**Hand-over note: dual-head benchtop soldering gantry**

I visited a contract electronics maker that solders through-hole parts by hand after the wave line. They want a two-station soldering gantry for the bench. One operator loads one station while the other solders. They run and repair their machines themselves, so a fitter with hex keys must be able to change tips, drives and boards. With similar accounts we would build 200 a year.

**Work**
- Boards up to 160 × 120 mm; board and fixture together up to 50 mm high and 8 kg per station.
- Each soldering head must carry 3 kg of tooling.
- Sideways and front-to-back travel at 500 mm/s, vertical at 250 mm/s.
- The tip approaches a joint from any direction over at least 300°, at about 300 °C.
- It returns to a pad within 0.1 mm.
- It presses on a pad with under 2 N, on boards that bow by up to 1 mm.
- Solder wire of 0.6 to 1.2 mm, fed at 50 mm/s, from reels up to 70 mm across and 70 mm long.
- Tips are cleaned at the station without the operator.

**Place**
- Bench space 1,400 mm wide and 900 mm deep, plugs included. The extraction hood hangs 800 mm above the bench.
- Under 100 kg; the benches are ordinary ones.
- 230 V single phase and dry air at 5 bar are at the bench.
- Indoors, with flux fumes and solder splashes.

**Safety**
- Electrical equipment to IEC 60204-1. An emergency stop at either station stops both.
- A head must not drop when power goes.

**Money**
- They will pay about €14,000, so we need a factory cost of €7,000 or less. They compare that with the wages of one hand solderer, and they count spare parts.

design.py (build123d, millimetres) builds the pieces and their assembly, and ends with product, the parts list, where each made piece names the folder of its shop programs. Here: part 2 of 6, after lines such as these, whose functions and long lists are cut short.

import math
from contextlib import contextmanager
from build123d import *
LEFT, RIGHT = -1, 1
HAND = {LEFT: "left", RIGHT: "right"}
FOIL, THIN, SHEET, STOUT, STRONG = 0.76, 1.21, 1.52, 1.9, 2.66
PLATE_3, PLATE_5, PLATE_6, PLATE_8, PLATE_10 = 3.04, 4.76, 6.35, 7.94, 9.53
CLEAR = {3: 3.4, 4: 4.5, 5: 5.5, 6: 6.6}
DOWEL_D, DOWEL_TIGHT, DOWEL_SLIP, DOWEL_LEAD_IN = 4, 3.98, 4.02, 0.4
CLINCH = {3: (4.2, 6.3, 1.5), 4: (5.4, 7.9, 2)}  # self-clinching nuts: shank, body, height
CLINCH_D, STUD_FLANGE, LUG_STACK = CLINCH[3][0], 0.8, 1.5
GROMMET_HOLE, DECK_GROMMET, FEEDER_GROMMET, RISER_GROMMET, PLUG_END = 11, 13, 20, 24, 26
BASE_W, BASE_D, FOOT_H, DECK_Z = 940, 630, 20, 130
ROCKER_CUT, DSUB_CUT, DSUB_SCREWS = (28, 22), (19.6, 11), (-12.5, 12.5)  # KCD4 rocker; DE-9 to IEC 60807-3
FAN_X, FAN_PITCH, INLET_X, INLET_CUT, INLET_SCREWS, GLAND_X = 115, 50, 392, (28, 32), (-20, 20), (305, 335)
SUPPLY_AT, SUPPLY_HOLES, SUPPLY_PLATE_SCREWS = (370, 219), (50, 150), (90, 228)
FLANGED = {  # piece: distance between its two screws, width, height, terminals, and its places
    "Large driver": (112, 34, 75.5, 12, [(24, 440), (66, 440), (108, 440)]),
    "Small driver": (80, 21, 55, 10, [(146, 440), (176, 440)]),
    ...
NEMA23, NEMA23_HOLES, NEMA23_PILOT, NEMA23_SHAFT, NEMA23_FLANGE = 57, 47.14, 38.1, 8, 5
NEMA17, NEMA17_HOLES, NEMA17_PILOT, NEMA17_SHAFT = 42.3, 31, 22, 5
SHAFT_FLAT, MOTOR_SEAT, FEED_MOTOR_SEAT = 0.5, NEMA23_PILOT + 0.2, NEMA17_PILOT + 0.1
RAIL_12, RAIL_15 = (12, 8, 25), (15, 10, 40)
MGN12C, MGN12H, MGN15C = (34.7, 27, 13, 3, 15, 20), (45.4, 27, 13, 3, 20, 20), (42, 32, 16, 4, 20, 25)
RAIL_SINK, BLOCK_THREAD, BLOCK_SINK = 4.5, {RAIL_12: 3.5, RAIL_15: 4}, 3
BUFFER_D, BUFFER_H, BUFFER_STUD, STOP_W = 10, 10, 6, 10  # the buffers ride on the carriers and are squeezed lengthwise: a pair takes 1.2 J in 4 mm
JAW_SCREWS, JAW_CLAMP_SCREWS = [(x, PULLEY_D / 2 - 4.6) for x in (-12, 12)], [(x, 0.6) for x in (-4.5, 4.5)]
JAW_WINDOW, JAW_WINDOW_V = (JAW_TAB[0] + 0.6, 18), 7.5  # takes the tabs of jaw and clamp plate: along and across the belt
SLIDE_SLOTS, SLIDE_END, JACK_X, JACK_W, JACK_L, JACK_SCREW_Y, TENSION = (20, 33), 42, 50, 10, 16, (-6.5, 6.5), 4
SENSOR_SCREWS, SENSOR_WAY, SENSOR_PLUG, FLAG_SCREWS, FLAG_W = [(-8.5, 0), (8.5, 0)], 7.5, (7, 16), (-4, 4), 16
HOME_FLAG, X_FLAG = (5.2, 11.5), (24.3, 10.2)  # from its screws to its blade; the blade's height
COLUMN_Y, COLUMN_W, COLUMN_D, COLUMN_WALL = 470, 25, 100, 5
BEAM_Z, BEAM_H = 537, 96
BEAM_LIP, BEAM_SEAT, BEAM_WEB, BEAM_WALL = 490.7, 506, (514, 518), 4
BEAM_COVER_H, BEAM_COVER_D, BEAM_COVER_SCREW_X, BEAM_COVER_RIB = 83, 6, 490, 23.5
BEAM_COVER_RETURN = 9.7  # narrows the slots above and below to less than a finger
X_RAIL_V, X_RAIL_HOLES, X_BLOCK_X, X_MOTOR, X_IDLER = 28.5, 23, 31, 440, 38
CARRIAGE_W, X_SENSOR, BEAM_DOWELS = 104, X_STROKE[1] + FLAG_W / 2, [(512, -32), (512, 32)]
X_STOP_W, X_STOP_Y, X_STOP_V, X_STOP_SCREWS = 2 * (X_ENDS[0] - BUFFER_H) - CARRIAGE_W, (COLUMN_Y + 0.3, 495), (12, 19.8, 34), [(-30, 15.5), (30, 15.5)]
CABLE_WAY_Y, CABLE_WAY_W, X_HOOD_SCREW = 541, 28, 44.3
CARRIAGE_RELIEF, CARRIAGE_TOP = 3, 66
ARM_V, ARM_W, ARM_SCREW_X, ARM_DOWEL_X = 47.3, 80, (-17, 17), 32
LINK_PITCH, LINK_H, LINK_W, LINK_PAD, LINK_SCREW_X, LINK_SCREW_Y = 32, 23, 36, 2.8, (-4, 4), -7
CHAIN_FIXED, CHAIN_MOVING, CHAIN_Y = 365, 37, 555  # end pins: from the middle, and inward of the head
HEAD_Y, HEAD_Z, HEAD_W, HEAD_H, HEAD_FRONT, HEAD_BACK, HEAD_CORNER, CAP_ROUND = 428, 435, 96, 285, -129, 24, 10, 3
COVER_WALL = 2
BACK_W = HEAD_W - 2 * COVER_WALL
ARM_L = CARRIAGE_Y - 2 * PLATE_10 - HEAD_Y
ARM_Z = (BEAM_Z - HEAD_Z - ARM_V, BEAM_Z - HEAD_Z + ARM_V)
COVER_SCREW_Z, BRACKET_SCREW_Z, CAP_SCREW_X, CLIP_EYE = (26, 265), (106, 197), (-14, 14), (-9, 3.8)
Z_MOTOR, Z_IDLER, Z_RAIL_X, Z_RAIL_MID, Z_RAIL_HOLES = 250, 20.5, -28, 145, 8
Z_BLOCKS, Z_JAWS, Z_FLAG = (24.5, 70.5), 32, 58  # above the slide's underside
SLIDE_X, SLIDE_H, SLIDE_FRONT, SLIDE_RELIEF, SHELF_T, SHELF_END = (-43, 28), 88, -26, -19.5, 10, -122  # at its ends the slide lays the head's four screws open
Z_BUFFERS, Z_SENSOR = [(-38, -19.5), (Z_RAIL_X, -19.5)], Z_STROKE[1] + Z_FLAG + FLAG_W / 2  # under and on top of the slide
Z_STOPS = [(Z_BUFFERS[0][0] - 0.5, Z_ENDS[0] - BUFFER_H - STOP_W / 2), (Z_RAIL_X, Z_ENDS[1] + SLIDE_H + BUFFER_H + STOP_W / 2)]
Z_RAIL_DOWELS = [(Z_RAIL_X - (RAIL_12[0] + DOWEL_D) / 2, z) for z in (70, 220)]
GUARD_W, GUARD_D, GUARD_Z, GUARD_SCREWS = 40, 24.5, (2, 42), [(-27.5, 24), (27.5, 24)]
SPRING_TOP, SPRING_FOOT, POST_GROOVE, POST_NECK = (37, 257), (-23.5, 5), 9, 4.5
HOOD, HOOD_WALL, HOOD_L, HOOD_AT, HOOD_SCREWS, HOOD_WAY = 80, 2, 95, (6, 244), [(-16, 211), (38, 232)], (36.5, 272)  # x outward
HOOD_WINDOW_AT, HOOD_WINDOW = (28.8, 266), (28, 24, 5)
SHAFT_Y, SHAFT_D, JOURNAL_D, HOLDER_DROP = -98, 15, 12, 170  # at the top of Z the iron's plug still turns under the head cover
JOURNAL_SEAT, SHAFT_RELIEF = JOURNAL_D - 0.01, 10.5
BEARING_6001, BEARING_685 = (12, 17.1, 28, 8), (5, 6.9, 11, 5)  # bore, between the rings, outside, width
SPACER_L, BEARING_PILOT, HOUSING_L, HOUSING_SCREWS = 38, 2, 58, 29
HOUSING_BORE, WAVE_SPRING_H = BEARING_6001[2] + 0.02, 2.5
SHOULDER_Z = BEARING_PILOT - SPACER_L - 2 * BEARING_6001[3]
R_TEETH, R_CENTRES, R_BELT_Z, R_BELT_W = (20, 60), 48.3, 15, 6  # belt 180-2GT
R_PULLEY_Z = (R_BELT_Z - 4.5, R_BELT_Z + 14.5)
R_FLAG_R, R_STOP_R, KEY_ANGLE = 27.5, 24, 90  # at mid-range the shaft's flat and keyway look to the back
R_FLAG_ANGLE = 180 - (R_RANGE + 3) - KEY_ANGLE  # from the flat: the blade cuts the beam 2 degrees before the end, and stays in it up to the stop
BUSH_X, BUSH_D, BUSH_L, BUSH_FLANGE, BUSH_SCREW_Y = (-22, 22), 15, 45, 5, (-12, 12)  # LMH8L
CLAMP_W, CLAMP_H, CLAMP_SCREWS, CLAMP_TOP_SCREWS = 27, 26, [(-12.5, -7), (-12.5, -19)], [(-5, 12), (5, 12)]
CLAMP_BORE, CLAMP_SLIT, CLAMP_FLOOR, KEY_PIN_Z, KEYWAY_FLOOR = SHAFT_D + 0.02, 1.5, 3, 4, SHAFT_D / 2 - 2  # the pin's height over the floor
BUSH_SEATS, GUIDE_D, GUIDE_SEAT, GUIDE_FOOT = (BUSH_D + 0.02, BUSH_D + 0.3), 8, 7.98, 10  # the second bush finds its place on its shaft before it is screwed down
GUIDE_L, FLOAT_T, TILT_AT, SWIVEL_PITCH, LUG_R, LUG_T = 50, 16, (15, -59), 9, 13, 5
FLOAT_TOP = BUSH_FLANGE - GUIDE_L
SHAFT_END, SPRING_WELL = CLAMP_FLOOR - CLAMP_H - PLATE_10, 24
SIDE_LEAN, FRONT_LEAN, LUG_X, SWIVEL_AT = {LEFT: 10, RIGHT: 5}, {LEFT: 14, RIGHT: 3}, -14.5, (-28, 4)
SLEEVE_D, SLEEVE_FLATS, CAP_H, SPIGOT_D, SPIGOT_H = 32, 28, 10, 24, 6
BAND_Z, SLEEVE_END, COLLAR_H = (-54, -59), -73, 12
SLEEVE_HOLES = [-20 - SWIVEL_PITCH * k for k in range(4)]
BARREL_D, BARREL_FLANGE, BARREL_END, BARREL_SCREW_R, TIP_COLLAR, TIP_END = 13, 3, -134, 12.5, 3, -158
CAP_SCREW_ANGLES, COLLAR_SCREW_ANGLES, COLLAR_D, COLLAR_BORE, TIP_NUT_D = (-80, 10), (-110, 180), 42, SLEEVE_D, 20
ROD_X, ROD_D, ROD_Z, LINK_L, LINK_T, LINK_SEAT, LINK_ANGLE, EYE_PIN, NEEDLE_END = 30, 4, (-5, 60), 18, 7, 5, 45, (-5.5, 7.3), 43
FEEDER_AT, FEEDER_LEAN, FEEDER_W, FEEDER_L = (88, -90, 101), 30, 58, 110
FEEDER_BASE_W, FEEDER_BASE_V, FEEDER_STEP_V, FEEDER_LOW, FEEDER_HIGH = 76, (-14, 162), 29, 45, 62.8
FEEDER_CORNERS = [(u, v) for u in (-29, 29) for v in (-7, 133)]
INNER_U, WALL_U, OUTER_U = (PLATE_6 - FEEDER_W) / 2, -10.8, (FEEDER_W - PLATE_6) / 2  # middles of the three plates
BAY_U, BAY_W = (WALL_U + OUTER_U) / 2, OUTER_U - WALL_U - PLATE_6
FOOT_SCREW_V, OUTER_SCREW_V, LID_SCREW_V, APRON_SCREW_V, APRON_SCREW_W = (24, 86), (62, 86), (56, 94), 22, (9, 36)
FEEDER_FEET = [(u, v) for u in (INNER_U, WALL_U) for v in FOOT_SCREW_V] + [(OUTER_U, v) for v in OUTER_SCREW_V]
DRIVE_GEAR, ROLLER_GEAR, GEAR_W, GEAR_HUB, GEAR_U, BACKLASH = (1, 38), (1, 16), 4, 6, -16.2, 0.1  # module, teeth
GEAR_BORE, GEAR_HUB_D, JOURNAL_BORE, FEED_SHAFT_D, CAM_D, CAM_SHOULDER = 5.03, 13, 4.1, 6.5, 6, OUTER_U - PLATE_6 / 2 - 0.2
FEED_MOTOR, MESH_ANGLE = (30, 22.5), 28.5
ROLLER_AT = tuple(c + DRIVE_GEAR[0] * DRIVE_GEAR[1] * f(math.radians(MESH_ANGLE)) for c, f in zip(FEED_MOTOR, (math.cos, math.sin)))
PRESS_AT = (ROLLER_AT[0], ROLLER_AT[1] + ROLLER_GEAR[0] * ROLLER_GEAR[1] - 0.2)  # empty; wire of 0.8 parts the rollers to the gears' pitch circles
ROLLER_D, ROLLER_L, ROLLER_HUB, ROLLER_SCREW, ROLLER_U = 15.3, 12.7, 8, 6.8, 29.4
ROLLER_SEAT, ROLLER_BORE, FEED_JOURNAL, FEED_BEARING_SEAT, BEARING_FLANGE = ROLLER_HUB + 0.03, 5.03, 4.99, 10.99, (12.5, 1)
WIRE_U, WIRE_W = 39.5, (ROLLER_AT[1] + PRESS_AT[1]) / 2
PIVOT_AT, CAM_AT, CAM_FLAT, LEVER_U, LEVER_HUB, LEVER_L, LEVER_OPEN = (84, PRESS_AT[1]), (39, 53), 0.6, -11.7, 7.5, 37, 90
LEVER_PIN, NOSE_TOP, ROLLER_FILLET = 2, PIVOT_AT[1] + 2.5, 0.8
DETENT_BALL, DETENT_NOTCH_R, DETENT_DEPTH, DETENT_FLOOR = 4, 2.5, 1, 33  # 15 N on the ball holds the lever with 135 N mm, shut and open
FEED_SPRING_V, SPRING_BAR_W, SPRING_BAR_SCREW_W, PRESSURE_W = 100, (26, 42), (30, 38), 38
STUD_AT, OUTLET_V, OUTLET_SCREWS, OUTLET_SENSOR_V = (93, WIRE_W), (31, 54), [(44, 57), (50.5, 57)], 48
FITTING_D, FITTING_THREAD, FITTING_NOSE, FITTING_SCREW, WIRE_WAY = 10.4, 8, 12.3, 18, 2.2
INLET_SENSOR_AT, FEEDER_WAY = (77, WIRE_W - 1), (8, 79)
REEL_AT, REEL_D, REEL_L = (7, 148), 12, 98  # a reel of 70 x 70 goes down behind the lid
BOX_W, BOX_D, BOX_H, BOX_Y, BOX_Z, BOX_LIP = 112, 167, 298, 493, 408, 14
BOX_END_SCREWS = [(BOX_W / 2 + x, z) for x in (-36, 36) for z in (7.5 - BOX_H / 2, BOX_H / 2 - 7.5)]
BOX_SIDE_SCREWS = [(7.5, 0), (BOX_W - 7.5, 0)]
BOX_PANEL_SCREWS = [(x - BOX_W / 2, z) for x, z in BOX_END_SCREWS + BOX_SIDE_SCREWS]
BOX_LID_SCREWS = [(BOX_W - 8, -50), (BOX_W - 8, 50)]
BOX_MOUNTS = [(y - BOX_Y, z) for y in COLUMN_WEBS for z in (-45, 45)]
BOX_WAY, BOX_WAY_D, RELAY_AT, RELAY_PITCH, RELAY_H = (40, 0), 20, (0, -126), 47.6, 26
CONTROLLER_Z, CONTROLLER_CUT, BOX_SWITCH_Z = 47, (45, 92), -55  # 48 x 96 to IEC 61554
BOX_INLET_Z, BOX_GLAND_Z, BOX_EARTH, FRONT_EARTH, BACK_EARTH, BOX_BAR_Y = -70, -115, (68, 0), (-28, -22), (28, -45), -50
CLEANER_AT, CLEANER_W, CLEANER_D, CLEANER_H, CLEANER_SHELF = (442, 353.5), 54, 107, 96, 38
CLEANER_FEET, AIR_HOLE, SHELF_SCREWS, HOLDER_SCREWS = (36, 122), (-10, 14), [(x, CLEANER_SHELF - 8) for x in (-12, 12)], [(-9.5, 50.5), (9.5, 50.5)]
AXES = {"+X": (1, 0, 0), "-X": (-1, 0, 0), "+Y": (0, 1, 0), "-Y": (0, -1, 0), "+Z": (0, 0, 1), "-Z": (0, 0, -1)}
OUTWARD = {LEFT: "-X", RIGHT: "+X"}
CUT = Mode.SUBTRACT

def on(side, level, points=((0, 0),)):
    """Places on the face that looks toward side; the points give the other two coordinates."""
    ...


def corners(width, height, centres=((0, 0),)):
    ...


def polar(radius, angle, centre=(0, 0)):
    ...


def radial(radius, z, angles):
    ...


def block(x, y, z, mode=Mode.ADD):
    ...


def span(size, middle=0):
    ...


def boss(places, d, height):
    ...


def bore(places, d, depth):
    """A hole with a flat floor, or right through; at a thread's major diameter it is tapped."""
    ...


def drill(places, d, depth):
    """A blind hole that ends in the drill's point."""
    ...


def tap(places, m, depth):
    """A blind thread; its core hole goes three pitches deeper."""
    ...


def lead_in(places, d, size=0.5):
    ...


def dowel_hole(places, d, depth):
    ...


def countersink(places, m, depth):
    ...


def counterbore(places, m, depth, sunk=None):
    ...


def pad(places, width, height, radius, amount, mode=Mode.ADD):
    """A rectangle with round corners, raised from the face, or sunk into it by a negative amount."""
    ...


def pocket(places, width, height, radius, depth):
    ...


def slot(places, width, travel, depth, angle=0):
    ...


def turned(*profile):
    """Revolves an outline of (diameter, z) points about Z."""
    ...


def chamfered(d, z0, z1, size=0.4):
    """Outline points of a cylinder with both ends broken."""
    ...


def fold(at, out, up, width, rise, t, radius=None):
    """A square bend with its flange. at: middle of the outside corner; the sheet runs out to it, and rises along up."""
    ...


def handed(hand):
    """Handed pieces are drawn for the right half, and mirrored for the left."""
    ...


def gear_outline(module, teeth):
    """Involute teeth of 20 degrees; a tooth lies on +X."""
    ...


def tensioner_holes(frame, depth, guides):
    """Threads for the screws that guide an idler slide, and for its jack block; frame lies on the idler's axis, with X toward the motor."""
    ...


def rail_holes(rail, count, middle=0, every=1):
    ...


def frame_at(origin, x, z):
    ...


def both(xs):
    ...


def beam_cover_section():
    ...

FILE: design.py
def make_beam_cover():
    with BuildPart() as p:
        extrude(beam_cover_section(), BASE_W / 2 + COLUMN_W, both=True)
        for s in HAND:
            block((s * (BASE_W / 2 - 0.5), s * BASE_W), (0, 2 * BEAM_COVER_RETURN), span(BEAM_H), CUT)
        countersink(on("-Y", -BEAM_COVER_D, corners(2 * BEAM_COVER_SCREW_X, 2 * BEAM_COVER_RIB)), 3, BEAM_COVER_D)
    return p.part


def make_x_stop():
    """Reaches over the rail at mid-beam: it takes the buffers of both carriages, and backs the cover's rib."""
    with BuildPart() as p:
        block(span(X_STOP_W), (X_STOP_Y[0], BEAM_WEB[0]), X_STOP_V[:2])
        block(span(X_STOP_W), X_STOP_Y, X_STOP_V[1:])
        bore(on("-Y", X_STOP_Y[0], X_STOP_SCREWS), CLEAR[4], BEAM_WEB[0] - X_STOP_Y[0])
    return p.part


def make_x_motor_hood():
    depth, h, bend = 28, 33, 2 * THIN
    with BuildPart() as p:
        block(span(60), (depth - THIN, depth), span(2 * (h - bend)))
        for s, side in ((-1, "-Z"), (1, "+Z")):
            fold((0, depth, s * h), side, "-Y", 60, depth - bend, THIN)
            fold((0, 0, s * (h - THIN)), "-Y", side, 60, 16.2, THIN)
        bore(on("+Y", THIN, [(0, v) for v in both([X_HOOD_SCREW])]), CLEAR[3], THIN)
    return p.part


X_BLOCKS = corners(2 * X_BLOCK_X, 2 * X_RAIL_V)
X_BLOCK_SCREWS = corners(*MGN15C[4:], X_BLOCKS)
X_BUFFERS = [(v, PLATE_10 / 2) for v in both([X_RAIL_V])]


def make_carriage():
    with BuildPart() as p:
        with BuildSketch() as outline:
            Rectangle(CARRIAGE_W, 92)
            with Locations((0, (CARRIAGE_TOP - 54) / 2)):
                Rectangle(ARM_W, CARRIAGE_TOP + 54)
            fillet(outline.vertices(), 3.5)
        extrude(amount=PLATE_10)
        block(span(CARRIAGE_W), span(25), (0, CARRIAGE_RELIEF), CUT)  # room for pulley and belt
        pocket(on("+Z", PLATE_10, [(0, JAW_WINDOW_V)]), *JAW_WINDOW, 2.5, PLATE_10)
        for s in HAND:
            tap(on(OUTWARD[s], s * CARRIAGE_W / 2, X_BUFFERS), 4, BUFFER_STUD + 1.2)
        counterbore(on("+Z", PLATE_10, X_BLOCK_SCREWS), 3, PLATE_10, BLOCK_SINK)
        countersink(on("+Z", PLATE_10, JAW_SCREWS), 3, PLATE_10)
        bore(on("+Z", PLATE_10, [(x, v) for x in ARM_SCREW_X for v in both([ARM_V])]), 5, PLATE_10)
        dowel_hole(on("+Z", PLATE_10, [(ARM_DOWEL_X, v) for v in both([ARM_V])]), DOWEL_SLIP, PLATE_10)
        tap(on("+Y", CARRIAGE_TOP, [(x, PLATE_10 / 2) for x in FLAG_SCREWS]), 3, 7)
    return p.part


def make_carriage_arm():
    with BuildPart() as p:
        block(span(ARM_W), (0, ARM_L), span(PLATE_10))
        pocket(on("+Z", PLATE_10 / 2), 25, 22, 3.5, PLATE_10)  # bridges the Z idler's slide
        bore(on("-Y", 0, [(x, 0) for x in ARM_SCREW_X]), CLEAR[5], ARM_L)
        dowel_hole(on("-Y", 0, [(ARM_DOWEL_X, 0)]) + on("+Y", ARM_L, [(ARM_DOWEL_X, 0)]), DOWEL_TIGHT, 8)
    return p.part


# ---------------------------------------------------------------- Head

def make_back_plate():
    with BuildPart() as p:
        block(span(BACK_W), (0, PLATE_10), (0, HEAD_H))
        counterbore(on("-Y", 0, [(x, z) for x in ARM_SCREW_X for z in ARM_Z]), 5, PLATE_10)
        dowel_hole(on("+Y", PLATE_10, [(ARM_DOWEL_X, z) for z in ARM_Z]), DOWEL_SLIP, PLATE_10)
        bore(on("-Y", 0, [(0, Z_MOTOR)]), MOTOR_SEAT, PLATE_10)
        lead_in(on("+Y", PLATE_10, [(0, Z_MOTOR)]), MOTOR_SEAT)
        bore(on("-Y", 0, corners(NEMA23_HOLES, NEMA23_HOLES, [(0, Z_MOTOR)]) + [SPRING_TOP] + [(s * x, z) for s in HAND for x, z in HOOD_SCREWS]), 4, PLATE_10)
        bore(on("-Y", 0, [(Z_RAIL_X, z) for z in rail_holes(RAIL_12, Z_RAIL_HOLES, Z_RAIL_MID)] + GUARD_SCREWS), 3, PLATE_10)
        bore(on("-Y", 0, [(0, Z_SENSOR + z) for z, _ in SENSOR_SCREWS]), 3, PLATE_10)
        bore(on("-Y", 0, [(0, Z_SENSOR)]), SENSOR_WAY, PLATE_10)
        bore(on("-Y", 0, Z_STOPS), 5, PLATE_10)
        dowel_hole(on("-Y", 0, Z_RAIL_DOWELS), DOWEL_TIGHT, PLATE_10)
        slot(on("-Y", 0, [(0, Z_IDLER)]), CLEAR[5], TENSION, PLATE_10, 90)
        tensioner_holes(frame_at((0, PLATE_10, Z_IDLER), "+Z", "+Y"), PLATE_10, 3)
        slot(on("-Y", 0, [(s * HOOD_WAY[0], HOOD_WAY[1]) for s in HAND]), 12, 6, PLATE_10, 90)
        for s in HAND:
            tap(on(OUTWARD[s], s * BACK_W / 2, [(PLATE_10 / 2, z) for z in COVER_SCREW_Z]), 3, 6)
            tap(on(OUTWARD[s], s * BACK_W / 2, [(PLATE_10 / 2, z) for z in BRACKET_SCREW_Z]), 4, 9)
        tap(on("+Z", HEAD_H, [(x, PLATE_10 / 2) for x in CAP_SCREW_X]), 4, 9)
    return p.part


def make_idler_guard():
    """Keeps fingers from the Z idler, which lies just inside the head's open foot."""
    bend, x, (low, high) = 2 * THIN, GUARD_W / 2, GUARD_Z
    length = high - low - bend - 1
    with BuildPart() as p:
        block(span(GUARD_W - 2 * bend), (-GUARD_D, THIN - GUARD_D), (low + bend, high))
        fold((0, -GUARD_D, low), "-Z", "+Y", GUARD_W - 2 * bend - 1, GUARD_D - 5, THIN)
        fold((0, -GUARD_D, high + bend), "+Z", "+Y", 15, GUARD_D - 5, THIN)  # between the belt's runs
        for s in HAND:
            fold((s * x, -GUARD_D, high - length / 2), OUTWARD[s], "+Y", length, GUARD_D - bend, THIN)
            fold((s * (x - THIN), 0, high - length / 2), "+Y", OUTWARD[s], length, 14, THIN)
        bore(on("-Y", -THIN, GUARD_SCREWS), CLEAR[3], THIN)
        slot(on("-Y", -GUARD_D, [(0, Z_IDLER)]), 4.5, TENSION, THIN, 90)  # for the key of the idler's axle
    return p.part


def head_cover_section():
    with BuildSketch() as section:
        with Locations((0, HEAD_BACK)):
            for inset, mode in ((0, Mode.ADD), (COVER_WALL, CUT)):
                RectangleRounded(HEAD_W - 2 * inset, 2 * (HEAD_BACK - HEAD_FRONT - inset), HEAD_CORNER - inset, mode=mode)
            Rectangle(HEAD_H, HEAD_H, align=(Align.CENTER, Align.MIN), mode=CUT)
    return section.sketch


def make_head_cover():
    with BuildPart() as p:
        extrude(head_cover_section(), HEAD_H)
        for s in HAND:
            bore(on(OUTWARD[s], s * HEAD_W / 2, [(PLATE_10 / 2, z) for z in COVER_SCREW_Z]), CLEAR[3], COVER_WALL)
            bore(on(OUTWARD[s], s * HEAD_W / 2, [(PLATE_10 / 2, z) for z in BRACKET_SCREW_Z]), CLEAR[4], COVER_WALL)
    return p.part


def make_head_cap():
    with BuildPart() as p:
        block(span(HEAD_W), (HEAD_FRONT, HEAD_BACK), (0, PLATE_5))
        fillet(p.edges().filter_by(Axis.Z).group_by(Axis.Y)[0], HEAD_CORNER)
        fillet(p.faces().sort_by(Axis.Z)[-1].edges(), CAP_ROUND)
        countersink(on("+Z", PLATE_5, [(x, PLATE_10 / 2) for x in CAP_SCREW_X]), 4, PLATE_5)
    return p.part


def make_z_motor_hood():
    with BuildPart() as p:
        with BuildSketch():
            Rectangle(HOOD, HOOD)
            Rectangle(HOOD - 2 * HOOD_WALL, HOOD - 2 * HOOD_WALL, mode=CUT)
        extrude(amount=HOOD_L)
    return p.part


HOOD_END_Y = PLATE_10 + HOOD_L
CHAIN_SCREWS = [(LINK_PITCH / 2 - CHAIN_MOVING + x, CHAIN_Y + LINK_SCREW_Y - HEAD_Y - HOOD_END_Y) for x in LINK_SCREW_X]


def make_hood_end(hand):
    """Shuts the motor hood; the chain's moving end hangs under its flange."""
    top = HOOD_AT[1] + HOOD / 2
    with BuildPart() as p:
        block(span(HOOD, HOOD_AT[0]), (0, STOUT), (top - HOOD, top - 2 * STOUT))
        fold((HOOD_AT[0], 0, top), "+Z", "+Y", HOOD, 42, STOUT)
        bore(on("+Y", STOUT, HOOD_SCREWS), CLEAR[4], STOUT)
        pocket(on("+Y", STOUT, [HOOD_WINDOW_AT]), *HOOD_WINDOW, STOUT)
        bore(on("+Z", top, CHAIN_SCREWS), CLINCH_D, STOUT)
        handed(hand)
    return p.part


def z_slide_section():
    back = -MGN12H[2]
    with BuildSketch(Plane.YZ.offset(SLIDE_X[0])) as section:
        Polygon((SHELF_END, 0), (back, 0), (back, SLIDE_H), (SLIDE_FRONT, SLIDE_H), (SLIDE_FRONT, SHELF_T), (SHELF_END, SHELF_T), align=None)
    return section.sketch


Z_BLOCK_SCREWS = corners(MGN12H[5], MGN12H[4], [(Z_RAIL_X, z) for z in Z_BLOCKS])
R_MOTOR_AT = (0, SHAFT_Y + R_CENTRES)
R_STOP_AT = polar(R_STOP_R, KEY_ANGLE + R_FLAG_ANGLE + 90, (0, SHAFT_Y))
Z_BUFFER_SEATS = on("-Z", 0, Z_BUFFERS[:1]) + on("+Z", SLIDE_H, Z_BUFFERS[1:])


def make_z_slide():
    with BuildPart() as p:
        extrude(z_slide_section(), SLIDE_X[1] - SLIDE_X[0])
        block(span(26), (SLIDE_RELIEF, 0), (0, SLIDE_H), CUT)
        pocket(on("-Y", SLIDE_FRONT, [(JAW_WINDOW_V, Z_JAWS)]), *JAW_WINDOW[::-1], 2.5, 15)
        tap(Z_BUFFER_SEATS, 4, BUFFER_STUD + 1.2)
        bore(on("-Y", SLIDE_FRONT, Z_BLOCK_SCREWS), CLEAR[3], 15)
        countersink(on("-Y", SLIDE_FRONT, [(v, Z_JAWS + x) for x, v in JAW_SCREWS]), 3, 8)
        bore(on("-Y", SLIDE_FRONT, [(-HOME_FLAG[0], Z_FLAG + z) for z in FLAG_SCREWS]), 3, 8)
        bore(on("-Z", 0, [(0, SHAFT_Y)]), 24, SHELF_T)
        bore(on("-Z", 0, [(0, SHAFT_Y)]), BEARING_6001[2] + 0.2, BEARING_PILOT)
        lead_in(on("-Z", 0, [(0, SHAFT_Y)]), BEARING_6001[2] + 0.2)
        bore(on("-Z", 0, corners(HOUSING_SCREWS, HOUSING_SCREWS, [(0, SHAFT_Y)]) + [(-R_FLAG_R, SHAFT_Y + y) for y, _ in SENSOR_SCREWS]), 3, SHELF_T)
        bore(on("-Z", 0, [R_STOP_AT]), DOWEL_TIGHT, SHELF_T)
        slot(on("-Z", 0, [R_MOTOR_AT]), NEMA17_PILOT + 0.3, 3, SHELF_T, 90)
        slot(on("-Z", 0, corners(NEMA17_HOLES, NEMA17_HOLES, [R_MOTOR_AT])), CLEAR[3], 3, SHELF_T, 90)
        tap(on("+X", SLIDE_X[1], [SPRING_FOOT]), 4, 7.5)
    return p.part


def make_spindle_housing():
    with BuildPart() as p:
        turned((33, -HOUSING_L), (34, 0.5 - HOUSING_L), (34, -5), *chamfered(48, -5, 0))
        bore(on("+Z", 0), 24, HOUSING_L)
        bore(on("+Z", 0), HOUSING_BORE, WAVE_SPRING_H - SHOULDER_Z)
        lead_in(on("+Z", 0), HOUSING_BORE)
        bore(on("+Z", 0, corners(HOUSING_SCREWS, HOUSING_SCREWS)), CLEAR[3], 5)
    return p.part


INNER_SPACER, PULLEY_SPACER = (16, 12.2, SPACER_L), (16, 12.2, R_PULLEY_Z[0] - BEARING_PILOT)


def make_spacer(outside, inside, length):
    with BuildPart() as p:
        turned(*chamfered(outside, 0, length, 0.3))
        bore(on("+Z", length), inside, length)
    return p.part


SHAFT_THREAD = (R_PULLEY_Z[1] + 0.5, R_PULLEY_Z[1] + 18)  # M12 x 1


def make_shaft():
    foot = SHAFT_END - HOLDER_DROP
    with BuildPart() as p:
        turned((SHAFT_D - 1.6, foot), (SHAFT_D, foot + 0.8), (SHAFT_D, SHOULDER_Z), (JOURNAL_SEAT, SHOULDER_Z), (JOURNAL_SEAT, SHAFT_THREAD[0] - 2), (SHAFT_RELIEF, SHAFT_THREAD[0] - 2),
               (SHAFT_RELIEF, SHAFT_THREAD[0]), (JOURNAL_D, SHAFT_THREAD[0]), (JOURNAL_D, SHAFT_THREAD[1] - 0.8), (JOURNAL_D - 1.6, SHAFT_THREAD[1]))
        drill(on("-Z", foot), 8.5, SPRING_WELL)  # takes the float spring
        slot(on("+X", SHAFT_D / 2, [(0, foot)]), DOWEL_SLIP, 2 * (KEY_PIN_Z + 1), SHAFT_D / 2 - KEYWAY_FLOOR, 90)  # keyway for the clamp's pin
        block((JOURNAL_D / 2 - SHAFT_FLAT, 9), span(12), (R_PULLEY_Z[1] - 8.5, SHAFT_THREAD[1]), CUT)
    return p.part


def make_r_flag():
    """Its blade lies in the home switch at one end of the range; its finger meets the stop pin just beyond each end."""
    with BuildPart() as p:
        with BuildSketch():
            Circle(12)
            Polygon((0, -9), (21, -2.5), (R_FLAG_R - 1.5 * STOUT, -2.5), (R_FLAG_R - 1.5 * STOUT, 2.5), (21, 2.5), (0, 9), align=None)
            Polygon((-9, 0), (-2, -19), (-2, 1.5 * STOUT - R_STOP_R), (2, 1.5 * STOUT - R_STOP_R), (2, -19), (9, 0), align=None)
            Circle(JOURNAL_D / 2 + 0.1, mode=CUT)
            with Locations(polar(JOURNAL_D / 2 - SHAFT_FLAT + 1.1, -R_FLAG_ANGLE)):  # lies on the shaft's flat
                Rectangle(2, 8, rotation=-R_FLAG_ANGLE)
        extrude(amount=STOUT)
        fold((R_FLAG_R + STOUT / 2, 0, STOUT), "+X", "-Z", 5, 12.4, STOUT)
        fold((0, -R_STOP_R - STOUT / 2, STOUT), "-Y", "-Z", 4, 8.7, STOUT)
    return p.part


def make_spring_post():
    with BuildPart() as p:
        turned((3.2, -6), (4, -5.6), (4, -1.3), (3, -1.3), (3, 0), (7, 0), (7, POST_GROOVE - 1), (POST_NECK, POST_GROOVE - 1), (POST_NECK, POST_GROOVE + 1), (7, POST_GROOVE + 1),
               (7, POST_GROOVE + 2.6), (6.2, POST_GROOVE + 3))
    return p.part


def make_coil(outside, wire, length):
    with BuildPart() as p:
        boss(on("+Z", 0), outside, length)
        bore(on("+Z", length), outside - 2 * wire, length)
    return p.part


FLOAT_SPRING = (6.5, 0.5, 11)  # 24 free, 0.21 N/mm: it bears 2.7 N of the iron's weight, so that the tip lands with under 2 N
DETENT_SPRING = (3.8, 0.6, 10)
FEED_SPRING = (6, 0.8, PIVOT_AT[1] - 1 - PRESSURE_W)


# ---------------------------------------------------------------- Iron holder and iron

KEY_PIN = [(0, CLAMP_FLOOR + KEY_PIN_Z - CLAMP_H)]


def make_shaft_clamp():
    """The shaft stands on its floor, and a pin in the shaft's keyway clocks it."""
    with BuildPart() as p:
        pad(on("+Z", 0, [(0, -0.5)]), CLAMP_W, 33, 2, -CLAMP_H)
        bore(on("+Z", 0), CLAMP_BORE, CLAMP_H - CLAMP_FLOOR)
        bore(on("+Z", 0), CLEAR[4], CLAMP_H)
        dowel_hole(on("+Y", 16, KEY_PIN), DOWEL_TIGHT, 10)
        lead_in(on("+Z", 0), CLAMP_BORE)
        block(span(CLAMP_SLIT), (-20, 0), (-CLAMP_H, 0), CUT)
        bore(on("+X", CLAMP_W / 2, CLAMP_SCREWS), CLEAR[4], CLAMP_W / 2)
        bore(on("+X", 0, CLAMP_SCREWS), 4, CLAMP_W / 2)
        tap(on("+Z", 0, CLAMP_TOP_SCREWS), 3, 8)
    return p.part

def make_bush_plate():
    with BuildPart() as p:
        pad(on("+Z", 0), 67, 32, 1.5, -PLATE_10)
        bore(on("+Z", 0), SHAFT_D + 0.5, PLATE_10)
        for x, seat in zip(BUSH_X, BUSH_SEATS):
            bore(on("+Z", 0, [(x, 0)]), seat, PLATE_10)
            lead_in(on("+Z", 0, [(x, 0)]), seat)
        bore(on("+Z", 0, [(x, y) for x in BUSH_X for y in BUSH_SCREW_Y]), 3, PLATE_10)
        bore(on("+Z", 0, CLAMP_TOP_SCREWS), CLEAR[3], PLATE_10)
    return p.part


TILT_SCREWS = [(TILT_AT[0], TILT_AT[1] + SWIVEL_PITCH * k) for k in (-1, 0, 1)]


def make_float_block():
    with BuildPart() as p:
        with BuildSketch(Plane.XZ) as outline:
            Polygon((-30, FLOAT_TOP), (-30, FLOAT_TOP - GUIDE_FOOT), (9.5, FLOAT_TOP - GUIDE_FOOT), (9.5, TILT_AT[1] - LUG_R), (30, TILT_AT[1] - LUG_R), (30, FLOAT_TOP), align=None)
            fillet(outline.vertices().sort_by_distance((9.5, FLOAT_TOP - GUIDE_FOOT, 0))[0], 5)
            fillet(outline.vertices().sort_by_distance((30, TILT_AT[1] - LUG_R, 0))[0], 11)
        extrude(amount=FLOAT_T / 2, both=True)
        dowel_hole(on("+Z", FLOAT_TOP, [(x, 0) for x in BUSH_X]), GUIDE_SEAT, GUIDE_FOOT + 1)
        bore(on("+Z", FLOAT_TOP), CLEAR[4], GUIDE_FOOT)  # for the screw that hangs the iron on its spring
        tap(on("-Y", -FLOAT_T / 2, TILT_SCREWS), 3, 8)
    return p.part


def make_angle_bracket():
    """Each leg swivels on its middle screw, and is clamped by two more in curved slots."""
    with BuildPart() as p:
        block((LUG_X, 0), (-LUG_T, 0), span(2 * LUG_R))
        boss(on("-Y", 0), 2 * LUG_R, LUG_T)
        with BuildSketch(Plane.YZ.offset(LUG_X)):
            Polygon((SWIVEL_AT[0], SWIVEL_AT[1] - LUG_R), (-LUG_T, SWIVEL_AT[1] - LUG_R), (-LUG_T, LUG_R), polar(LUG_R, 80, SWIVEL_AT), align=None)
            with Locations(SWIVEL_AT):
                Circle(LUG_R)
        extrude(amount=LUG_T)
        fillet(p.edges().filter_by(Axis.X).sort_by_distance((LUG_X + LUG_T / 2, -LUG_T, SWIVEL_AT[1] - LUG_R))[0], 3.5)
        for face in on("+Y", 0) + on("-X", LUG_X, [SWIVEL_AT]):
            with BuildSketch(face):
                Circle(CLEAR[3] / 2)
                for start in (65, 245):
                    SlotArc(Edge.make_circle(SWIVEL_PITCH, start_angle=start, end_angle=start + 50), CLEAR[3])
            extrude(amount=-LUG_T, mode=CUT)
    return p.part


BARREL_SCREWS = [polar(BARREL_SCREW_R, a) for a in (90, 210, 330)]


def make_sleeve():
    with BuildPart() as p:
        turned((SLEEVE_D - 1.1, SLEEVE_END), (SLEEVE_D - 0.1, SLEEVE_END + 0.5), (SLEEVE_D - 0.1, BAND_Z[1]), (35, BAND_Z[1]), (35, BAND_Z[0]), (SLEEVE_D, BAND_Z[0]),
               (SLEEVE_D, -CAP_H), (SPIGOT_D - 0.1, -CAP_H), (SPIGOT_D - 0.1, SPIGOT_H - CAP_H - 1), (SPIGOT_D - 1.1, SPIGOT_H - CAP_H - 0.5))
        bore(on("+Z", 0), 12.5, -SLEEVE_END)
        bore(on("-Z", SLEEVE_END), 16, 20.2)  # seat of the tip cartridge's socket
        lead_in(on("-Z", SLEEVE_END), 16)
        tap(on("-Z", SLEEVE_END, BARREL_SCREWS), 3, 8)
        for s in HAND:
            block((s * SLEEVE_FLATS / 2, s * 20), span(30), (BAND_Z[0], -CAP_H), CUT)
            bore(on(OUTWARD[s], s * SLEEVE_FLATS / 2, [(0, z) for z in SLEEVE_HOLES]), 3, 10)
    return p.part


def make_sleeve_cap():
    with BuildPart() as p:
        turned(*chamfered(SLEEVE_D, -CAP_H, 0))
        bore(on("-Z", -CAP_H), SPIGOT_D, SPIGOT_H)
        lead_in(on("-Z", -CAP_H), SPIGOT_D)
        bore(on("+Z", 0), 12, CAP_H)  # M12 x 1, for the GX12 socket
        bore(radial(SLEEVE_D / 2, SPIGOT_H / 2 - CAP_H, CAP_SCREW_ANGLES), 3, 5)
    return p.part


def make_barrel():
    under = SLEEVE_END - BARREL_FLANGE
    with BuildPart() as p:
        turned((10.6, BARREL_END), (12, BARREL_END + 0.7), (12, BARREL_END + 8), (10.6, BARREL_END + 8), (10.6, BARREL_END + 10), (BARREL_D, BARREL_END + 10),
               (BARREL_D, under), (37.2, under), (38, under + 0.4), (38, SLEEVE_END))
        bore(on("+Z", SLEEVE_END), 8.1, SLEEVE_END - BARREL_END)
        bore(on("+Z", SLEEVE_END, BARREL_SCREWS), CLEAR[3], BARREL_FLANGE)
    return p.part


def make_tip_nut():
    with BuildPart() as p:
        turned((13, -6), (15, -5), (15, 3), (TIP_NUT_D, 3), (TIP_NUT_D, 8.5), (TIP_NUT_D - 1, 9))
        bore(on("+Z", 9), 9.2, 15)
        bore(on("+Z", 9), 11, 9 + TIP_COLLAR)
        bore(on("+Z", 9), 12, 10.4)  # M12 x 1
        bore(radial(TIP_NUT_D / 2, 6, range(0, 360, 90)), 3, 3.3)  # plain holes, not tapped: each takes a 2.5 mm hex key as a bar
    return p.part


def make_tip():
    with BuildPart() as p:
        turned((1.2, TIP_END - BARREL_END), (9, -8), (9, -TIP_COLLAR), (10.5, -TIP_COLLAR), (10.5, 0), (7.9, 0), (7.9, 13.6), (7.1, 14))
        bore(on("+Z", 14), 5, 20)  # the winding and the thermocouple are swaged into its copper
    return p.part


def make_collar():
    with BuildPart() as p:
        with BuildSketch() as outline:
            Circle(COLLAR_D / 2)
            Rectangle(ROD_X + 10, 10, align=(Align.MIN, Align.CENTER))
            fillet(outline.vertices().filter_by(lambda v: 15 < v.X < 25 and abs(v.Y) > 1), 3.5)
        extrude(amount=-COLLAR_H)
        bore(on("+Z", 0), COLLAR_BORE, COLLAR_H)
        lead_in(on("+Z", 0), COLLAR_BORE)
        bore(on("+Z", 0, [(ROD_X, 0)]), ROD_D + 0.1, COLLAR_H)
        bore(radial(COLLAR_D / 2, -COLLAR_H / 2, COLLAR_SCREW_ANGLES), 3, 6)
        bore(on("+X", ROD_X + 10, [(0, -COLLAR_H / 2)]), 3, 10)
    return p.part


def make_rod(d, ends):
    with BuildPart() as p:
        turned(*chamfered(d, 0, ends[1] - ends[0]))
    return p.part


def make_swivel_link():
    with BuildPart() as p:
        pad(on("+Z", 0, [(LINK_L / 2, 0)]), LINK_L + 11, 11, 3, LINK_T)
        bore(on("-Z", 0, [(0, 0), (LINK_L, 0)]), CLEAR[3], LINK_T)
        bore(on("-Z", 0, [(0, 0), (LINK_L, 0)]), 7.6, LINK_SEAT)
    return p.part


def make_eye_pin():
    """A screw draws it onto its seat in the link, at any angle; a second screw holds the rod in its eye."""
    with BuildPart() as p:
        turned(*chamfered(7.5, *EYE_PIN))
        bore(on("+X", 4), ROD_D + 0.1, 8)
        bore(on("+Z", EYE_PIN[1]), 3, EYE_PIN[1] - EYE_PIN[0])
    return p.part


# ---------------------------------------------------------------- Wire feeder

def feeder_place(s):
    return Pos(s * FEEDER_AT[0], *FEEDER_AT[1:]) * Rot(90 - FEEDER_LEAN, 0, 0)


LEAF_U = HEAD_W / 2 - FEEDER_AT[0]
LEAF_SCREWS = [tuple((feeder_place(RIGHT).inverse() * Pos(0, PLATE_10 / 2, z)).position)[1:] for z in BRACKET_SCREW_Z]


def make_feeder_bracket(hand):
    front, back = FEEDER_BASE_V
    with BuildPart() as p:
        block((LEAF_U + 2 * STRONG, FEEDER_BASE_W / 2), FEEDER_BASE_V, (-PLATE_5 - STRONG, -PLATE_5))
        fold((LEAF_U, (front + back) / 2, -PLATE_5), "-X", "-Z", back - front, 15, STRONG)
        with BuildSketch(Plane.YZ.offset(LEAF_U)):
            Polygon((front, -15), (front, -20), (44, -88), (58, -88), (back, -30), (back, -15), align=None)
        extrude(amount=STRONG)
        bore(on("-X", LEAF_U, LEAF_SCREWS), CLEAR[4], STRONG)
        bore(on("+Z", -PLATE_5, FEEDER_CORNERS), CLINCH[4][0], STRONG)
        bore(on("+Z", -PLATE_5, FEEDER_FEET), 7, STRONG)
        bore(on("+Z", -PLATE_5, [REEL_AT, (BAY_U, FEED_SPRING_V)]), 11, STRONG)
        bore(on("+Z", -PLATE_5, [FEEDER_WAY]), FEEDER_GROMMET, STRONG)
        handed(hand)
    return p.part


def make_feeder_base():
    with BuildPart() as p:
        pad(on("+Z", -PLATE_5 / 2, [(0, sum(FEEDER_BASE_V) / 2)]), FEEDER_BASE_W, FEEDER_BASE_V[1] - FEEDER_BASE_V[0], 2, PLATE_5)
        bore(on("+Z", PLATE_5 / 2, FEEDER_CORNERS), CLEAR[4], PLATE_5)
        bore(on("+Z", PLATE_5 / 2, FEEDER_FEET), CLEAR[3], PLATE_5)
        bore(on("+Z", PLATE_5 / 2, [REEL_AT, (BAY_U, FEED_SPRING_V)]), CLEAR[5], PLATE_5)
        bore(on("+Z", PLATE_5 / 2, [FEEDER_WAY]), FEEDER_GROMMET + 4, PLATE_5)  # cable way
    return p.part


def feeder_plate(*points):
    with BuildSketch(Plane.YZ) as outline:
        Polygon(*points, align=None)
        fillet(outline.vertices().filter_by(lambda v: v.Y > 0), 2.5)
    extrude(outline.sketch, PLATE_6 / 2, both=True)


def make_feeder_inner_plate(hand):
    step = FEEDER_STEP_V + THIN
    with BuildPart() as p:
        feeder_plate((THIN, 0), (FEEDER_L, 0), (FEEDER_L, FEEDER_HIGH), (step, FEEDER_HIGH), (step, FEEDER_LOW), (THIN, FEEDER_LOW))
        bore(on("+X", PLATE_6 / 2, [FEED_MOTOR, ROLLER_AT]), 16, 4.5)  # room for the gears' hubs
        bore(on("+X", PLATE_6 / 2, [CAM_AT]), JOURNAL_BORE, PLATE_6)
        tap(on("-Z", 0, [(0, v) for v in FOOT_SCREW_V]), 3, 8)
        tap(on("+Z", FEEDER_HIGH, [(0, v) for v in LID_SCREW_V]) + on("+Z", FEEDER_LOW, [(0, APRON_SCREW_V)]) + on("-Y", THIN, [(0, w) for w in APRON_SCREW_W]), 3, 6)
        handed(hand)
    return p.part


def feeder_bay_holes(pivot):
    """What the wall and the outer plate share: bearing seat (N7), rocker pivot and spring bar screws. Either face may look into the bay."""
    for spot, d in ((ROLLER_AT, FEED_BEARING_SEAT), (PIVOT_AT, pivot)):
        bore(on("+X", PLATE_6 / 2, [spot]), d, PLATE_6)
        lead_in(on("+X", PLATE_6 / 2, [spot]) + on("-X", -PLATE_6 / 2, [spot]), d, 0.3)
    bore(on("+X", PLATE_6 / 2, [(FEED_SPRING_V, w) for w in SPRING_BAR_SCREW_W]), CLEAR[3], PLATE_6)


def make_feeder_wall():
    with BuildPart() as p:
        feeder_plate((4, 0), (FEEDER_L, 0), (FEEDER_L, FEEDER_HIGH - 0.5), (50, FEEDER_HIGH - 0.5), (50, FEEDER_LOW), (4, FEEDER_LOW))
        feeder_bay_holes(DOWEL_TIGHT)
        drill(on("+Z", FEEDER_LOW, [(0, CAM_AT[0])]), DETENT_BALL + 0.1, FEEDER_LOW - DETENT_FLOOR)
        bore(on("+X", PLATE_6 / 2, [FEED_MOTOR]), FEED_MOTOR_SEAT, PLATE_6)
        bore(on("+X", PLATE_6 / 2, corners(NEMA17_HOLES, NEMA17_HOLES, [FEED_MOTOR])), CLEAR[3], PLATE_6)
        tap(on("-Z", 0, [(0, v) for v in FOOT_SCREW_V]), 3, 8)
    return p.part


def make_feeder_outer_plate():
    step = FEEDER_STEP_V + THIN
    with BuildPart() as p:
        feeder_plate((54, 0), (FEEDER_L, 0), (FEEDER_L, FEEDER_HIGH), (step, FEEDER_HIGH), (step, FEEDER_LOW), (54, FEEDER_LOW))
        feeder_bay_holes(DOWEL_SLIP)
        bore(on("+X", PLATE_6 / 2, [CAM_AT]), JOURNAL_BORE, PLATE_6)
        bore(on("+X", PLATE_6 / 2, [(PRESS_AT[0], PRESS_AT[1] + 0.4)]), 7.5, PLATE_6)
        bore(on("+X", PLATE_6 / 2, OUTLET_SCREWS), 3, PLATE_6)
        bore(on("+X", PLATE_6 / 2, [INLET_SENSOR_AT]), 4, PLATE_6)
        bore(on("+X", PLATE_6 / 2, [STUD_AT]), CLEAR[3], PLATE_6)
        tap(on("-Z", 0, [(0, v) for v in OUTER_SCREW_V]), 3, 8)
        tap(on("+Z", FEEDER_HIGH, [(0, v) for v in LID_SCREW_V]), 3, 5.6)
    return p.part


def make_feeder_lid(hand):
    top, back = FEEDER_HIGH + THIN, FEEDER_L + THIN + 0.3
    with BuildPart() as p:
        block(span(FEEDER_W), (FEEDER_STEP_V + 2 * THIN, back - 2 * THIN), (FEEDER_HIGH, top))
        fold((0, FEEDER_STEP_V, top), "-Y", "-Z", FEEDER_W, 16.4, THIN)
        fold((0, back, top), "+Y", "-Z", FEEDER_W, 40, THIN)
        block(span(14, LEVER_U), (0, CAM_AT[0] + 3.1), (0, top), CUT)  # the lever swings here
        slot(on("-Y", FEEDER_STEP_V, [(19, 54.5)]), 4, 3.5, THIN, 90)
        slot(on("+Z", top, [(19, 39)]), 4, 2, THIN, 90)
        bore(on("+Z", top, [(u, v) for u in (INNER_U, OUTER_U) for v in LID_SCREW_V]), CLEAR[3], THIN)
        handed(hand)
    return p.part


def make_feeder_apron(hand):
    top = FEEDER_LOW + THIN
    with BuildPart() as p:
        block(span(FEEDER_W), (2 * THIN, FEEDER_STEP_V - 1.4), (FEEDER_LOW, top))
        fold((0, 0, top), "-Y", "-Z", FEEDER_W, top - 0.5, THIN)
        bore(on("+Z", top, [(INNER_U, APRON_SCREW_V)]) + on("-Y", 0, [(INNER_U, w) for w in APRON_SCREW_W]), CLEAR[3], THIN)
        handed(hand)
    return p.part


def make_drive_gear():
    with BuildPart() as p:
        extrude(gear_outline(*DRIVE_GEAR), GEAR_W, dir=AXES["+Z"])
        boss(on("+Z", GEAR_W), GEAR_HUB_D, GEAR_HUB)
        bore(on("-Z", 0), GEAR_BORE, GEAR_W + GEAR_HUB)
        bore(radial(GEAR_HUB_D / 2, GEAR_W + GEAR_HUB / 2, [0]), 3, GEAR_HUB_D / 2)
    return p.part


FEED_SHAFT_ENDS, FEED_SHOULDERS = (GEAR_U - GEAR_W - GEAR_HUB, ROLLER_U + ROLLER_L), span(BAY_W - 2 * BEARING_FLANGE[1] - 0.1, BAY_U)


def make_feed_shaft():
    (near, far), (a, b) = FEED_SHAFT_ENDS, FEED_SHOULDERS
    with BuildPart() as p:
        turned((4.2, near), (FEED_JOURNAL, near + 0.4), (FEED_JOURNAL, a), (FEED_SHAFT_D, a), (FEED_SHAFT_D, b), (FEED_JOURNAL, b), (FEED_JOURNAL, far - 0.4), (4.2, far))
        block((2.5 - SHAFT_FLAT, 3), span(6), (near, near + 6), CUT)
        block((2.5 - SHAFT_FLAT, 3), span(6), (far - 9, far), CUT)
    return p.part


def make_feed_roller():
    """Its rim is knurled where the wire runs."""
    with BuildPart() as p:
        turned((ROLLER_HUB - 0.6, 0), (ROLLER_SEAT, 0.5), (ROLLER_SEAT, GEAR_W), (ROLLER_D, GEAR_W), (ROLLER_D, ROLLER_L))
        fillet(p.edges().filter_by(GeomType.CIRCLE).filter_by_position(Axis.Z, GEAR_W - 0.1, GEAR_W + 0.1).sort_by(SortBy.RADIUS)[0], ROLLER_FILLET)
        bore(on("-Z", 0), ROLLER_BORE, ROLLER_L)
        bore(radial(ROLLER_D / 2, ROLLER_SCREW, [0]), 3, ROLLER_D / 2)
    return p.part


def make_roller_gear():
    with BuildPart() as p:
        extrude(gear_outline(*ROLLER_GEAR), GEAR_W, dir=AXES["+Z"])
        bore(on("+Z", GEAR_W), ROLLER_HUB, GEAR_W)
        lead_in(on("+Z", GEAR_W), ROLLER_HUB, ROLLER_FILLET)
    return p.part


def make_rocker():
    low, high, nose = PIVOT_AT[1] - 4, PIVOT_AT[1] + 4, CAM_AT[1] + CAM_FLAT
    with BuildPart() as p:
        block(span(BAY_W - 0.4), (CAM_AT[0] - 4, FEED_SPRING_V + 6), (low, high))
        block(span(BAY_W), (0, CAM_AT[0] + 6), (0, nose), CUT)
        block(span(BAY_W), (0, CAM_AT[0] + 16), (NOSE_TOP, FEEDER_HIGH), CUT)
        bore(on("+X", BAY_W / 2, [PIVOT_AT]), JOURNAL_BORE, BAY_W)
        for s in HAND:
            tap(on(OUTWARD[s], s * (BAY_W - 0.4) / 2, [PRESS_AT]), 4, 9.5)
        bore(on("-Z", low, [(0, FEED_SPRING_V)]), 6.8, 3)
    return p.part


def make_cam_shaft():
    """The rocker's nose lies on its flat; turned by the lever, it opens the rollers from 0.5 to 1.6."""
    shoulder, end = CAM_SHOULDER, FEEDER_W / 2 - 0.5
    with BuildPart() as p:
        turned((3.2, -end), (4, 0.4 - end), (4, -shoulder), (CAM_D, -shoulder), (CAM_D, shoulder), (4, shoulder), (4, end - 0.4), (3.2, end))
        block((CAM_FLAT, 4), span(8), (LEVER_U + 3.2, shoulder + 0.2), CUT)
        bore(on("+Y", CAM_D / 2, [(0, LEVER_U)]), LEVER_PIN, CAM_D)
    return p.part


def make_lever():
    with BuildPart() as p:
        with BuildSketch(Plane.YZ) as outline:
            Circle(LEVER_HUB)
            Rectangle(6, LEVER_L, align=(Align.CENTER, Align.MIN))
            fillet(outline.vertices().filter_by(lambda v: 2 < v.Y < LEVER_HUB), 2.5)
            fillet(outline.vertices().group_by(Axis.Y)[-1], 1)
            with Locations([polar(LEVER_HUB + DETENT_NOTCH_R - DETENT_DEPTH, 270 - turn) for turn in (0, LEVER_OPEN)]):  # for the detent's ball
                Circle(DETENT_NOTCH_R, mode=CUT)
        extrude(amount=4, both=True)
        bore(on("+X", 4), 6.1, 8)
        bore(on("+Y", LEVER_HUB), LEVER_PIN, 2 * LEVER_HUB)
    return p.part


def make_spring_bar():
    with BuildPart() as p:
        block(span(BAY_W), span(16), SPRING_BAR_W)
        bore(on("+Z", SPRING_BAR_W[1]), 8, 16)
        for s in HAND:
            tap(on(OUTWARD[s], s * BAY_W / 2, [(0, w) for w in SPRING_BAR_SCREW_W]), 3, 6.5)
    return p.part


OUTLET_W = 2 * WIRE_U - FEEDER_W


def make_outlet_block():
    with BuildPart() as p:
        block(span(OUTLET_W), OUTLET_V, (WIRE_W - 9, WIRE_W + 12))
        bore(on("+Y", OUTLET_V[1], [(0, WIRE_W)]), WIRE_WAY, OUTLET_V[1] - OUTLET_V[0])
        lead_in(on("+Y", OUTLET_V[1], [(0, WIRE_W)]), WIRE_WAY, 1.9)  # a funnel for the wire's end
        tap(on("-Y", OUTLET_V[0], [(0, WIRE_W)]), 6, FITTING_THREAD + 1.5)
        bore(on("+X", OUTLET_W / 2, OUTLET_SCREWS), CLEAR[3], OUTLET_W)
        bore(on("-Z", WIRE_W - 9, [(0, OUTLET_SENSOR_V)]), 4, 8)
        drill(on("-Z", WIRE_W - 9, [(0, OUTLET_SENSOR_V)]), 3.3, 10.5)
    return p.part


def make_outlet_fitting():
    with BuildPart() as p:
        turned((4.8, -FITTING_NOSE), (4.8, -FITTING_THREAD), (6, 0.6 - FITTING_THREAD), (6, -1.6), (4.6, -1.6), (4.6, 0), (FITTING_D, 0), (FITTING_D, 26.5), (FITTING_D - 1, 27))
        bore(on("-Z", -FITTING_NOSE), WIRE_WAY, 33)
        lead_in(on("-Z", -FITTING_NOSE), WIRE_WAY, 1)  # its nose fills the block's core hole, and ends in a funnel
        drill(on("+Z", 27), 4.1, 19.5)
        bore(radial(FITTING_D / 2, FITTING_SCREW, [0]), 3, FITTING_D / 2)
    return p.part


def make_guide_stud():
    """Its eye leads the wire from any turn of the reel into line with sensor, rollers and outlet. A screw draws it onto the plate, with the eye along the wire."""
    neck, eye = 7, WIRE_U - FEEDER_W / 2
    with BuildPart() as p:
        turned((neck, 0), (neck, eye + 2.5), (14, eye + 4), (14, eye + 4.5))
        tap(on("-Z", 0), 3, 5.5)
        bore(radial(neck / 2, eye, [0]), WIRE_WAY, neck)
        lead_in(radial(neck / 2, eye, [0]), WIRE_WAY, 1)
    return p.part


def make_reel_post():
    with BuildPart() as p:
        turned(*chamfered(REEL_D, 0, REEL_L, 0.5))
        with BuildSketch(Plane.XY.offset(REEL_L - 26)):  # groove for the reel's clip
            Circle(REEL_D)
            Circle(REEL_D / 2 - 1.5, mode=CUT)
        extrude(amount=4, mode=CUT)
        tap(on("-Z", 0) + on("+Z", REEL_L), 5, 11)
    return p.part


# ---------------------------------------------------------------- Temperature box

def make_box_shell():
    bend, y, z = 2 * SHEET, BOX_D / 2, BOX_H / 2
    with BuildPart() as p:
        block((0, SHEET), span(BOX_D - 2 * bend), span(BOX_H - 2 * bend))
        for k, end in ((-1, "-Z"), (1, "+Z")):
            fold((0, 0, k * z), end, "+X", BOX_D - 2 * bend, BOX_W, SHEET)
        for j, face in ((-1, "-Y"), (1, "+Y")):
            fold((0, j * y, 0), face, "+X", BOX_H - 2 * BOX_LIP - 2, BOX_LIP, SHEET)
            for k, inward in ((-1, "+Z"), (1, "-Z")):
                fold((BOX_W / 2 + 2.5, j * y, k * z), face, inward, BOX_W - 5, BOX_LIP, SHEET)
            bore(on(face, j * y, BOX_END_SCREWS + BOX_SIDE_SCREWS[:1]), CLINCH_D, SHEET)
        bore(on("+Z", z, BOX_LID_SCREWS) + on("-Z", -z, BOX_LID_SCREWS), CLEAR[3], SHEET)
        bore(on("-X", 0, BOX_MOUNTS), CLEAR[4], SHEET)
        bore(on("-X", 0, [BOX_WAY]), GROMMET_HOLE, SHEET)
        bore(on("-X", 0, [(RELAY_AT[0] + dy, k * RELAY_AT[1]) for dy in span(RELAY_PITCH) for k in (-1, 1)]), CLINCH_D, SHEET)
        bore(on("-X", 0, [(BOX_BAR_Y, z) for z in span(FLANGED["Earth bar"][0])]), CLINCH_D, SHEET)
    return p.part


def make_box_lid():
    bend, y, z = 2 * SHEET, BOX_D / 2, BOX_H / 2 - SHEET
    with BuildPart() as p:
        block((BOX_W - SHEET, BOX_W), span(BOX_D - 2 * bend), span(2 * (z - bend)))
        for k, face, end in ((-1, "-Y", "-Z"), (1, "+Y", "+Z")):
            fold((BOX_W, k * y, 0), face, "-X", BOX_H - 2 * BOX_LIP - 2, BOX_LIP, SHEET)
            fold((BOX_W, 0, k * z), end, "-X", BOX_D - 12, BOX_LIP, SHEET)
            bore(on(face, k * y, BOX_SIDE_SCREWS[1:]) + on(end, k * z, BOX_LID_SCREWS), CLINCH_D, SHEET)
        bore(on("+X", BOX_W, corners(*SUPPLY_HOLES)), CLEAR[4], SHEET)
    return p.part


def box_panel():
    pad(on("-Y", 0), BOX_W, BOX_H, 2, SHEET)
    bore(on("+Y", 0, BOX_PANEL_SCREWS), CLEAR[3], SHEET)


def make_box_front():
    with BuildPart() as p:
        box_panel()
        pocket(on("+Y", 0, [(0, CONTROLLER_Z)]), *CONTROLLER_CUT, 0.5, SHEET)
        pocket(on("+Y", 0, [(0, BOX_SWITCH_Z)]), *ROCKER_CUT, 2, SHEET)
    return p.part


def make_box_back():
    with BuildPart() as p:
        box_panel()
        pocket(on("+Y", 0, [(0, BOX_INLET_Z)]), *INLET_CUT, 2, SHEET)  # IEC 60320 C14
        bore(on("+Y", 0, [(x, BOX_INLET_Z) for x in INLET_SCREWS]), CLINCH_D, SHEET)
        bore(on("+Y", 0, [(0, BOX_GLAND_Z)]), 12.3, SHEET)
        slot(on("+Y", 0, [(0, z) for z in range(-30, 125, 11)]), 4, 60, SHEET)  # vents
    return p.part


def make_box_spacer():
    with BuildPart() as p:
        pad(on("+X", -PLATE_5, [(16, 0)]), 78, 120, 4, PLATE_5)
        bore(on("+X", 0, BOX_MOUNTS), CLEAR[4], PLATE_5)
        bore(on("+X", 0, [BOX_WAY]), BOX_WAY_D, PLATE_5)
    return p.part


# ---------------------------------------------------------------- Tip cleaner

def make_cleaner_shell():
    bend, x, y = 2 * SHEET, CLEANER_W / 2, CLEANER_D / 2
    with BuildPart() as p:
        block((x - SHEET, x), span(CLEANER_D - 2 * bend), (0.3, CLEANER_H - bend))
        fold((x, 0, CLEANER_H), "+Z", "-X", CLEANER_D - 2 * bend - 1, CLEANER_W, SHEET)
        block((-x, x - bend - 2), span(CLEANER_D), (CLEANER_H - SHEET, CLEANER_H))
        for j, face in ((-1, "-Y"), (1, "+Y")):
            fold((x, j * y, CLEANER_H / 2), face, "-X", CLEANER_H - 2 * bend - 1, CLEANER_W, SHEET)
            block((-x, x - bend - 2), (j * y, j * (y - SHEET)), (bend, CLEANER_H - SHEET - 0.4))
            fold((-bend / 2 - 1, j * (y - SHEET), 0), "-Z", face, CLEANER_W - bend - 2, 13.5, SHEET)
        pocket(on("-Y", -y, [(0, 80)]), 32, 50, 1, 38)  # the tip enters here
        pocket(on("+Z", CLEANER_H, [(0, 22 - y)]), 40, 32, 2, SHEET)  # room for the needle
        bore(on("-Y", -y, [AIR_HOLE]), GROMMET_HOLE, SHEET)
        bore(on("-Y", -y, HOLDER_SCREWS), CLINCH_D, SHEET)
        bore(on("+Y", y, SHELF_SCREWS) + on("+Z", SHEET, corners(*CLEANER_FEET)), CLEAR[3], SHEET)
    return p.part


def make_cleaner_shelf():
    bend, x, y = 2 * SHEET, CLEANER_W / 2, CLEANER_D / 2 - SHEET
    with BuildPart() as p:
        block((bend - x, x - bend), (0.4 - y, y - bend), (CLEANER_SHELF - SHEET, CLEANER_SHELF))
        fold((-x, -bend / 2, CLEANER_SHELF), "-X", "-Z", 2 * y - bend - 0.8, CLEANER_SHELF, SHEET)
        fold((0, y, CLEANER_SHELF), "+Y", "-Z", 40, 13, SHEET)
        bore(on("+Y", y, SHELF_SCREWS), CLINCH_D, SHEET)
    return p.part
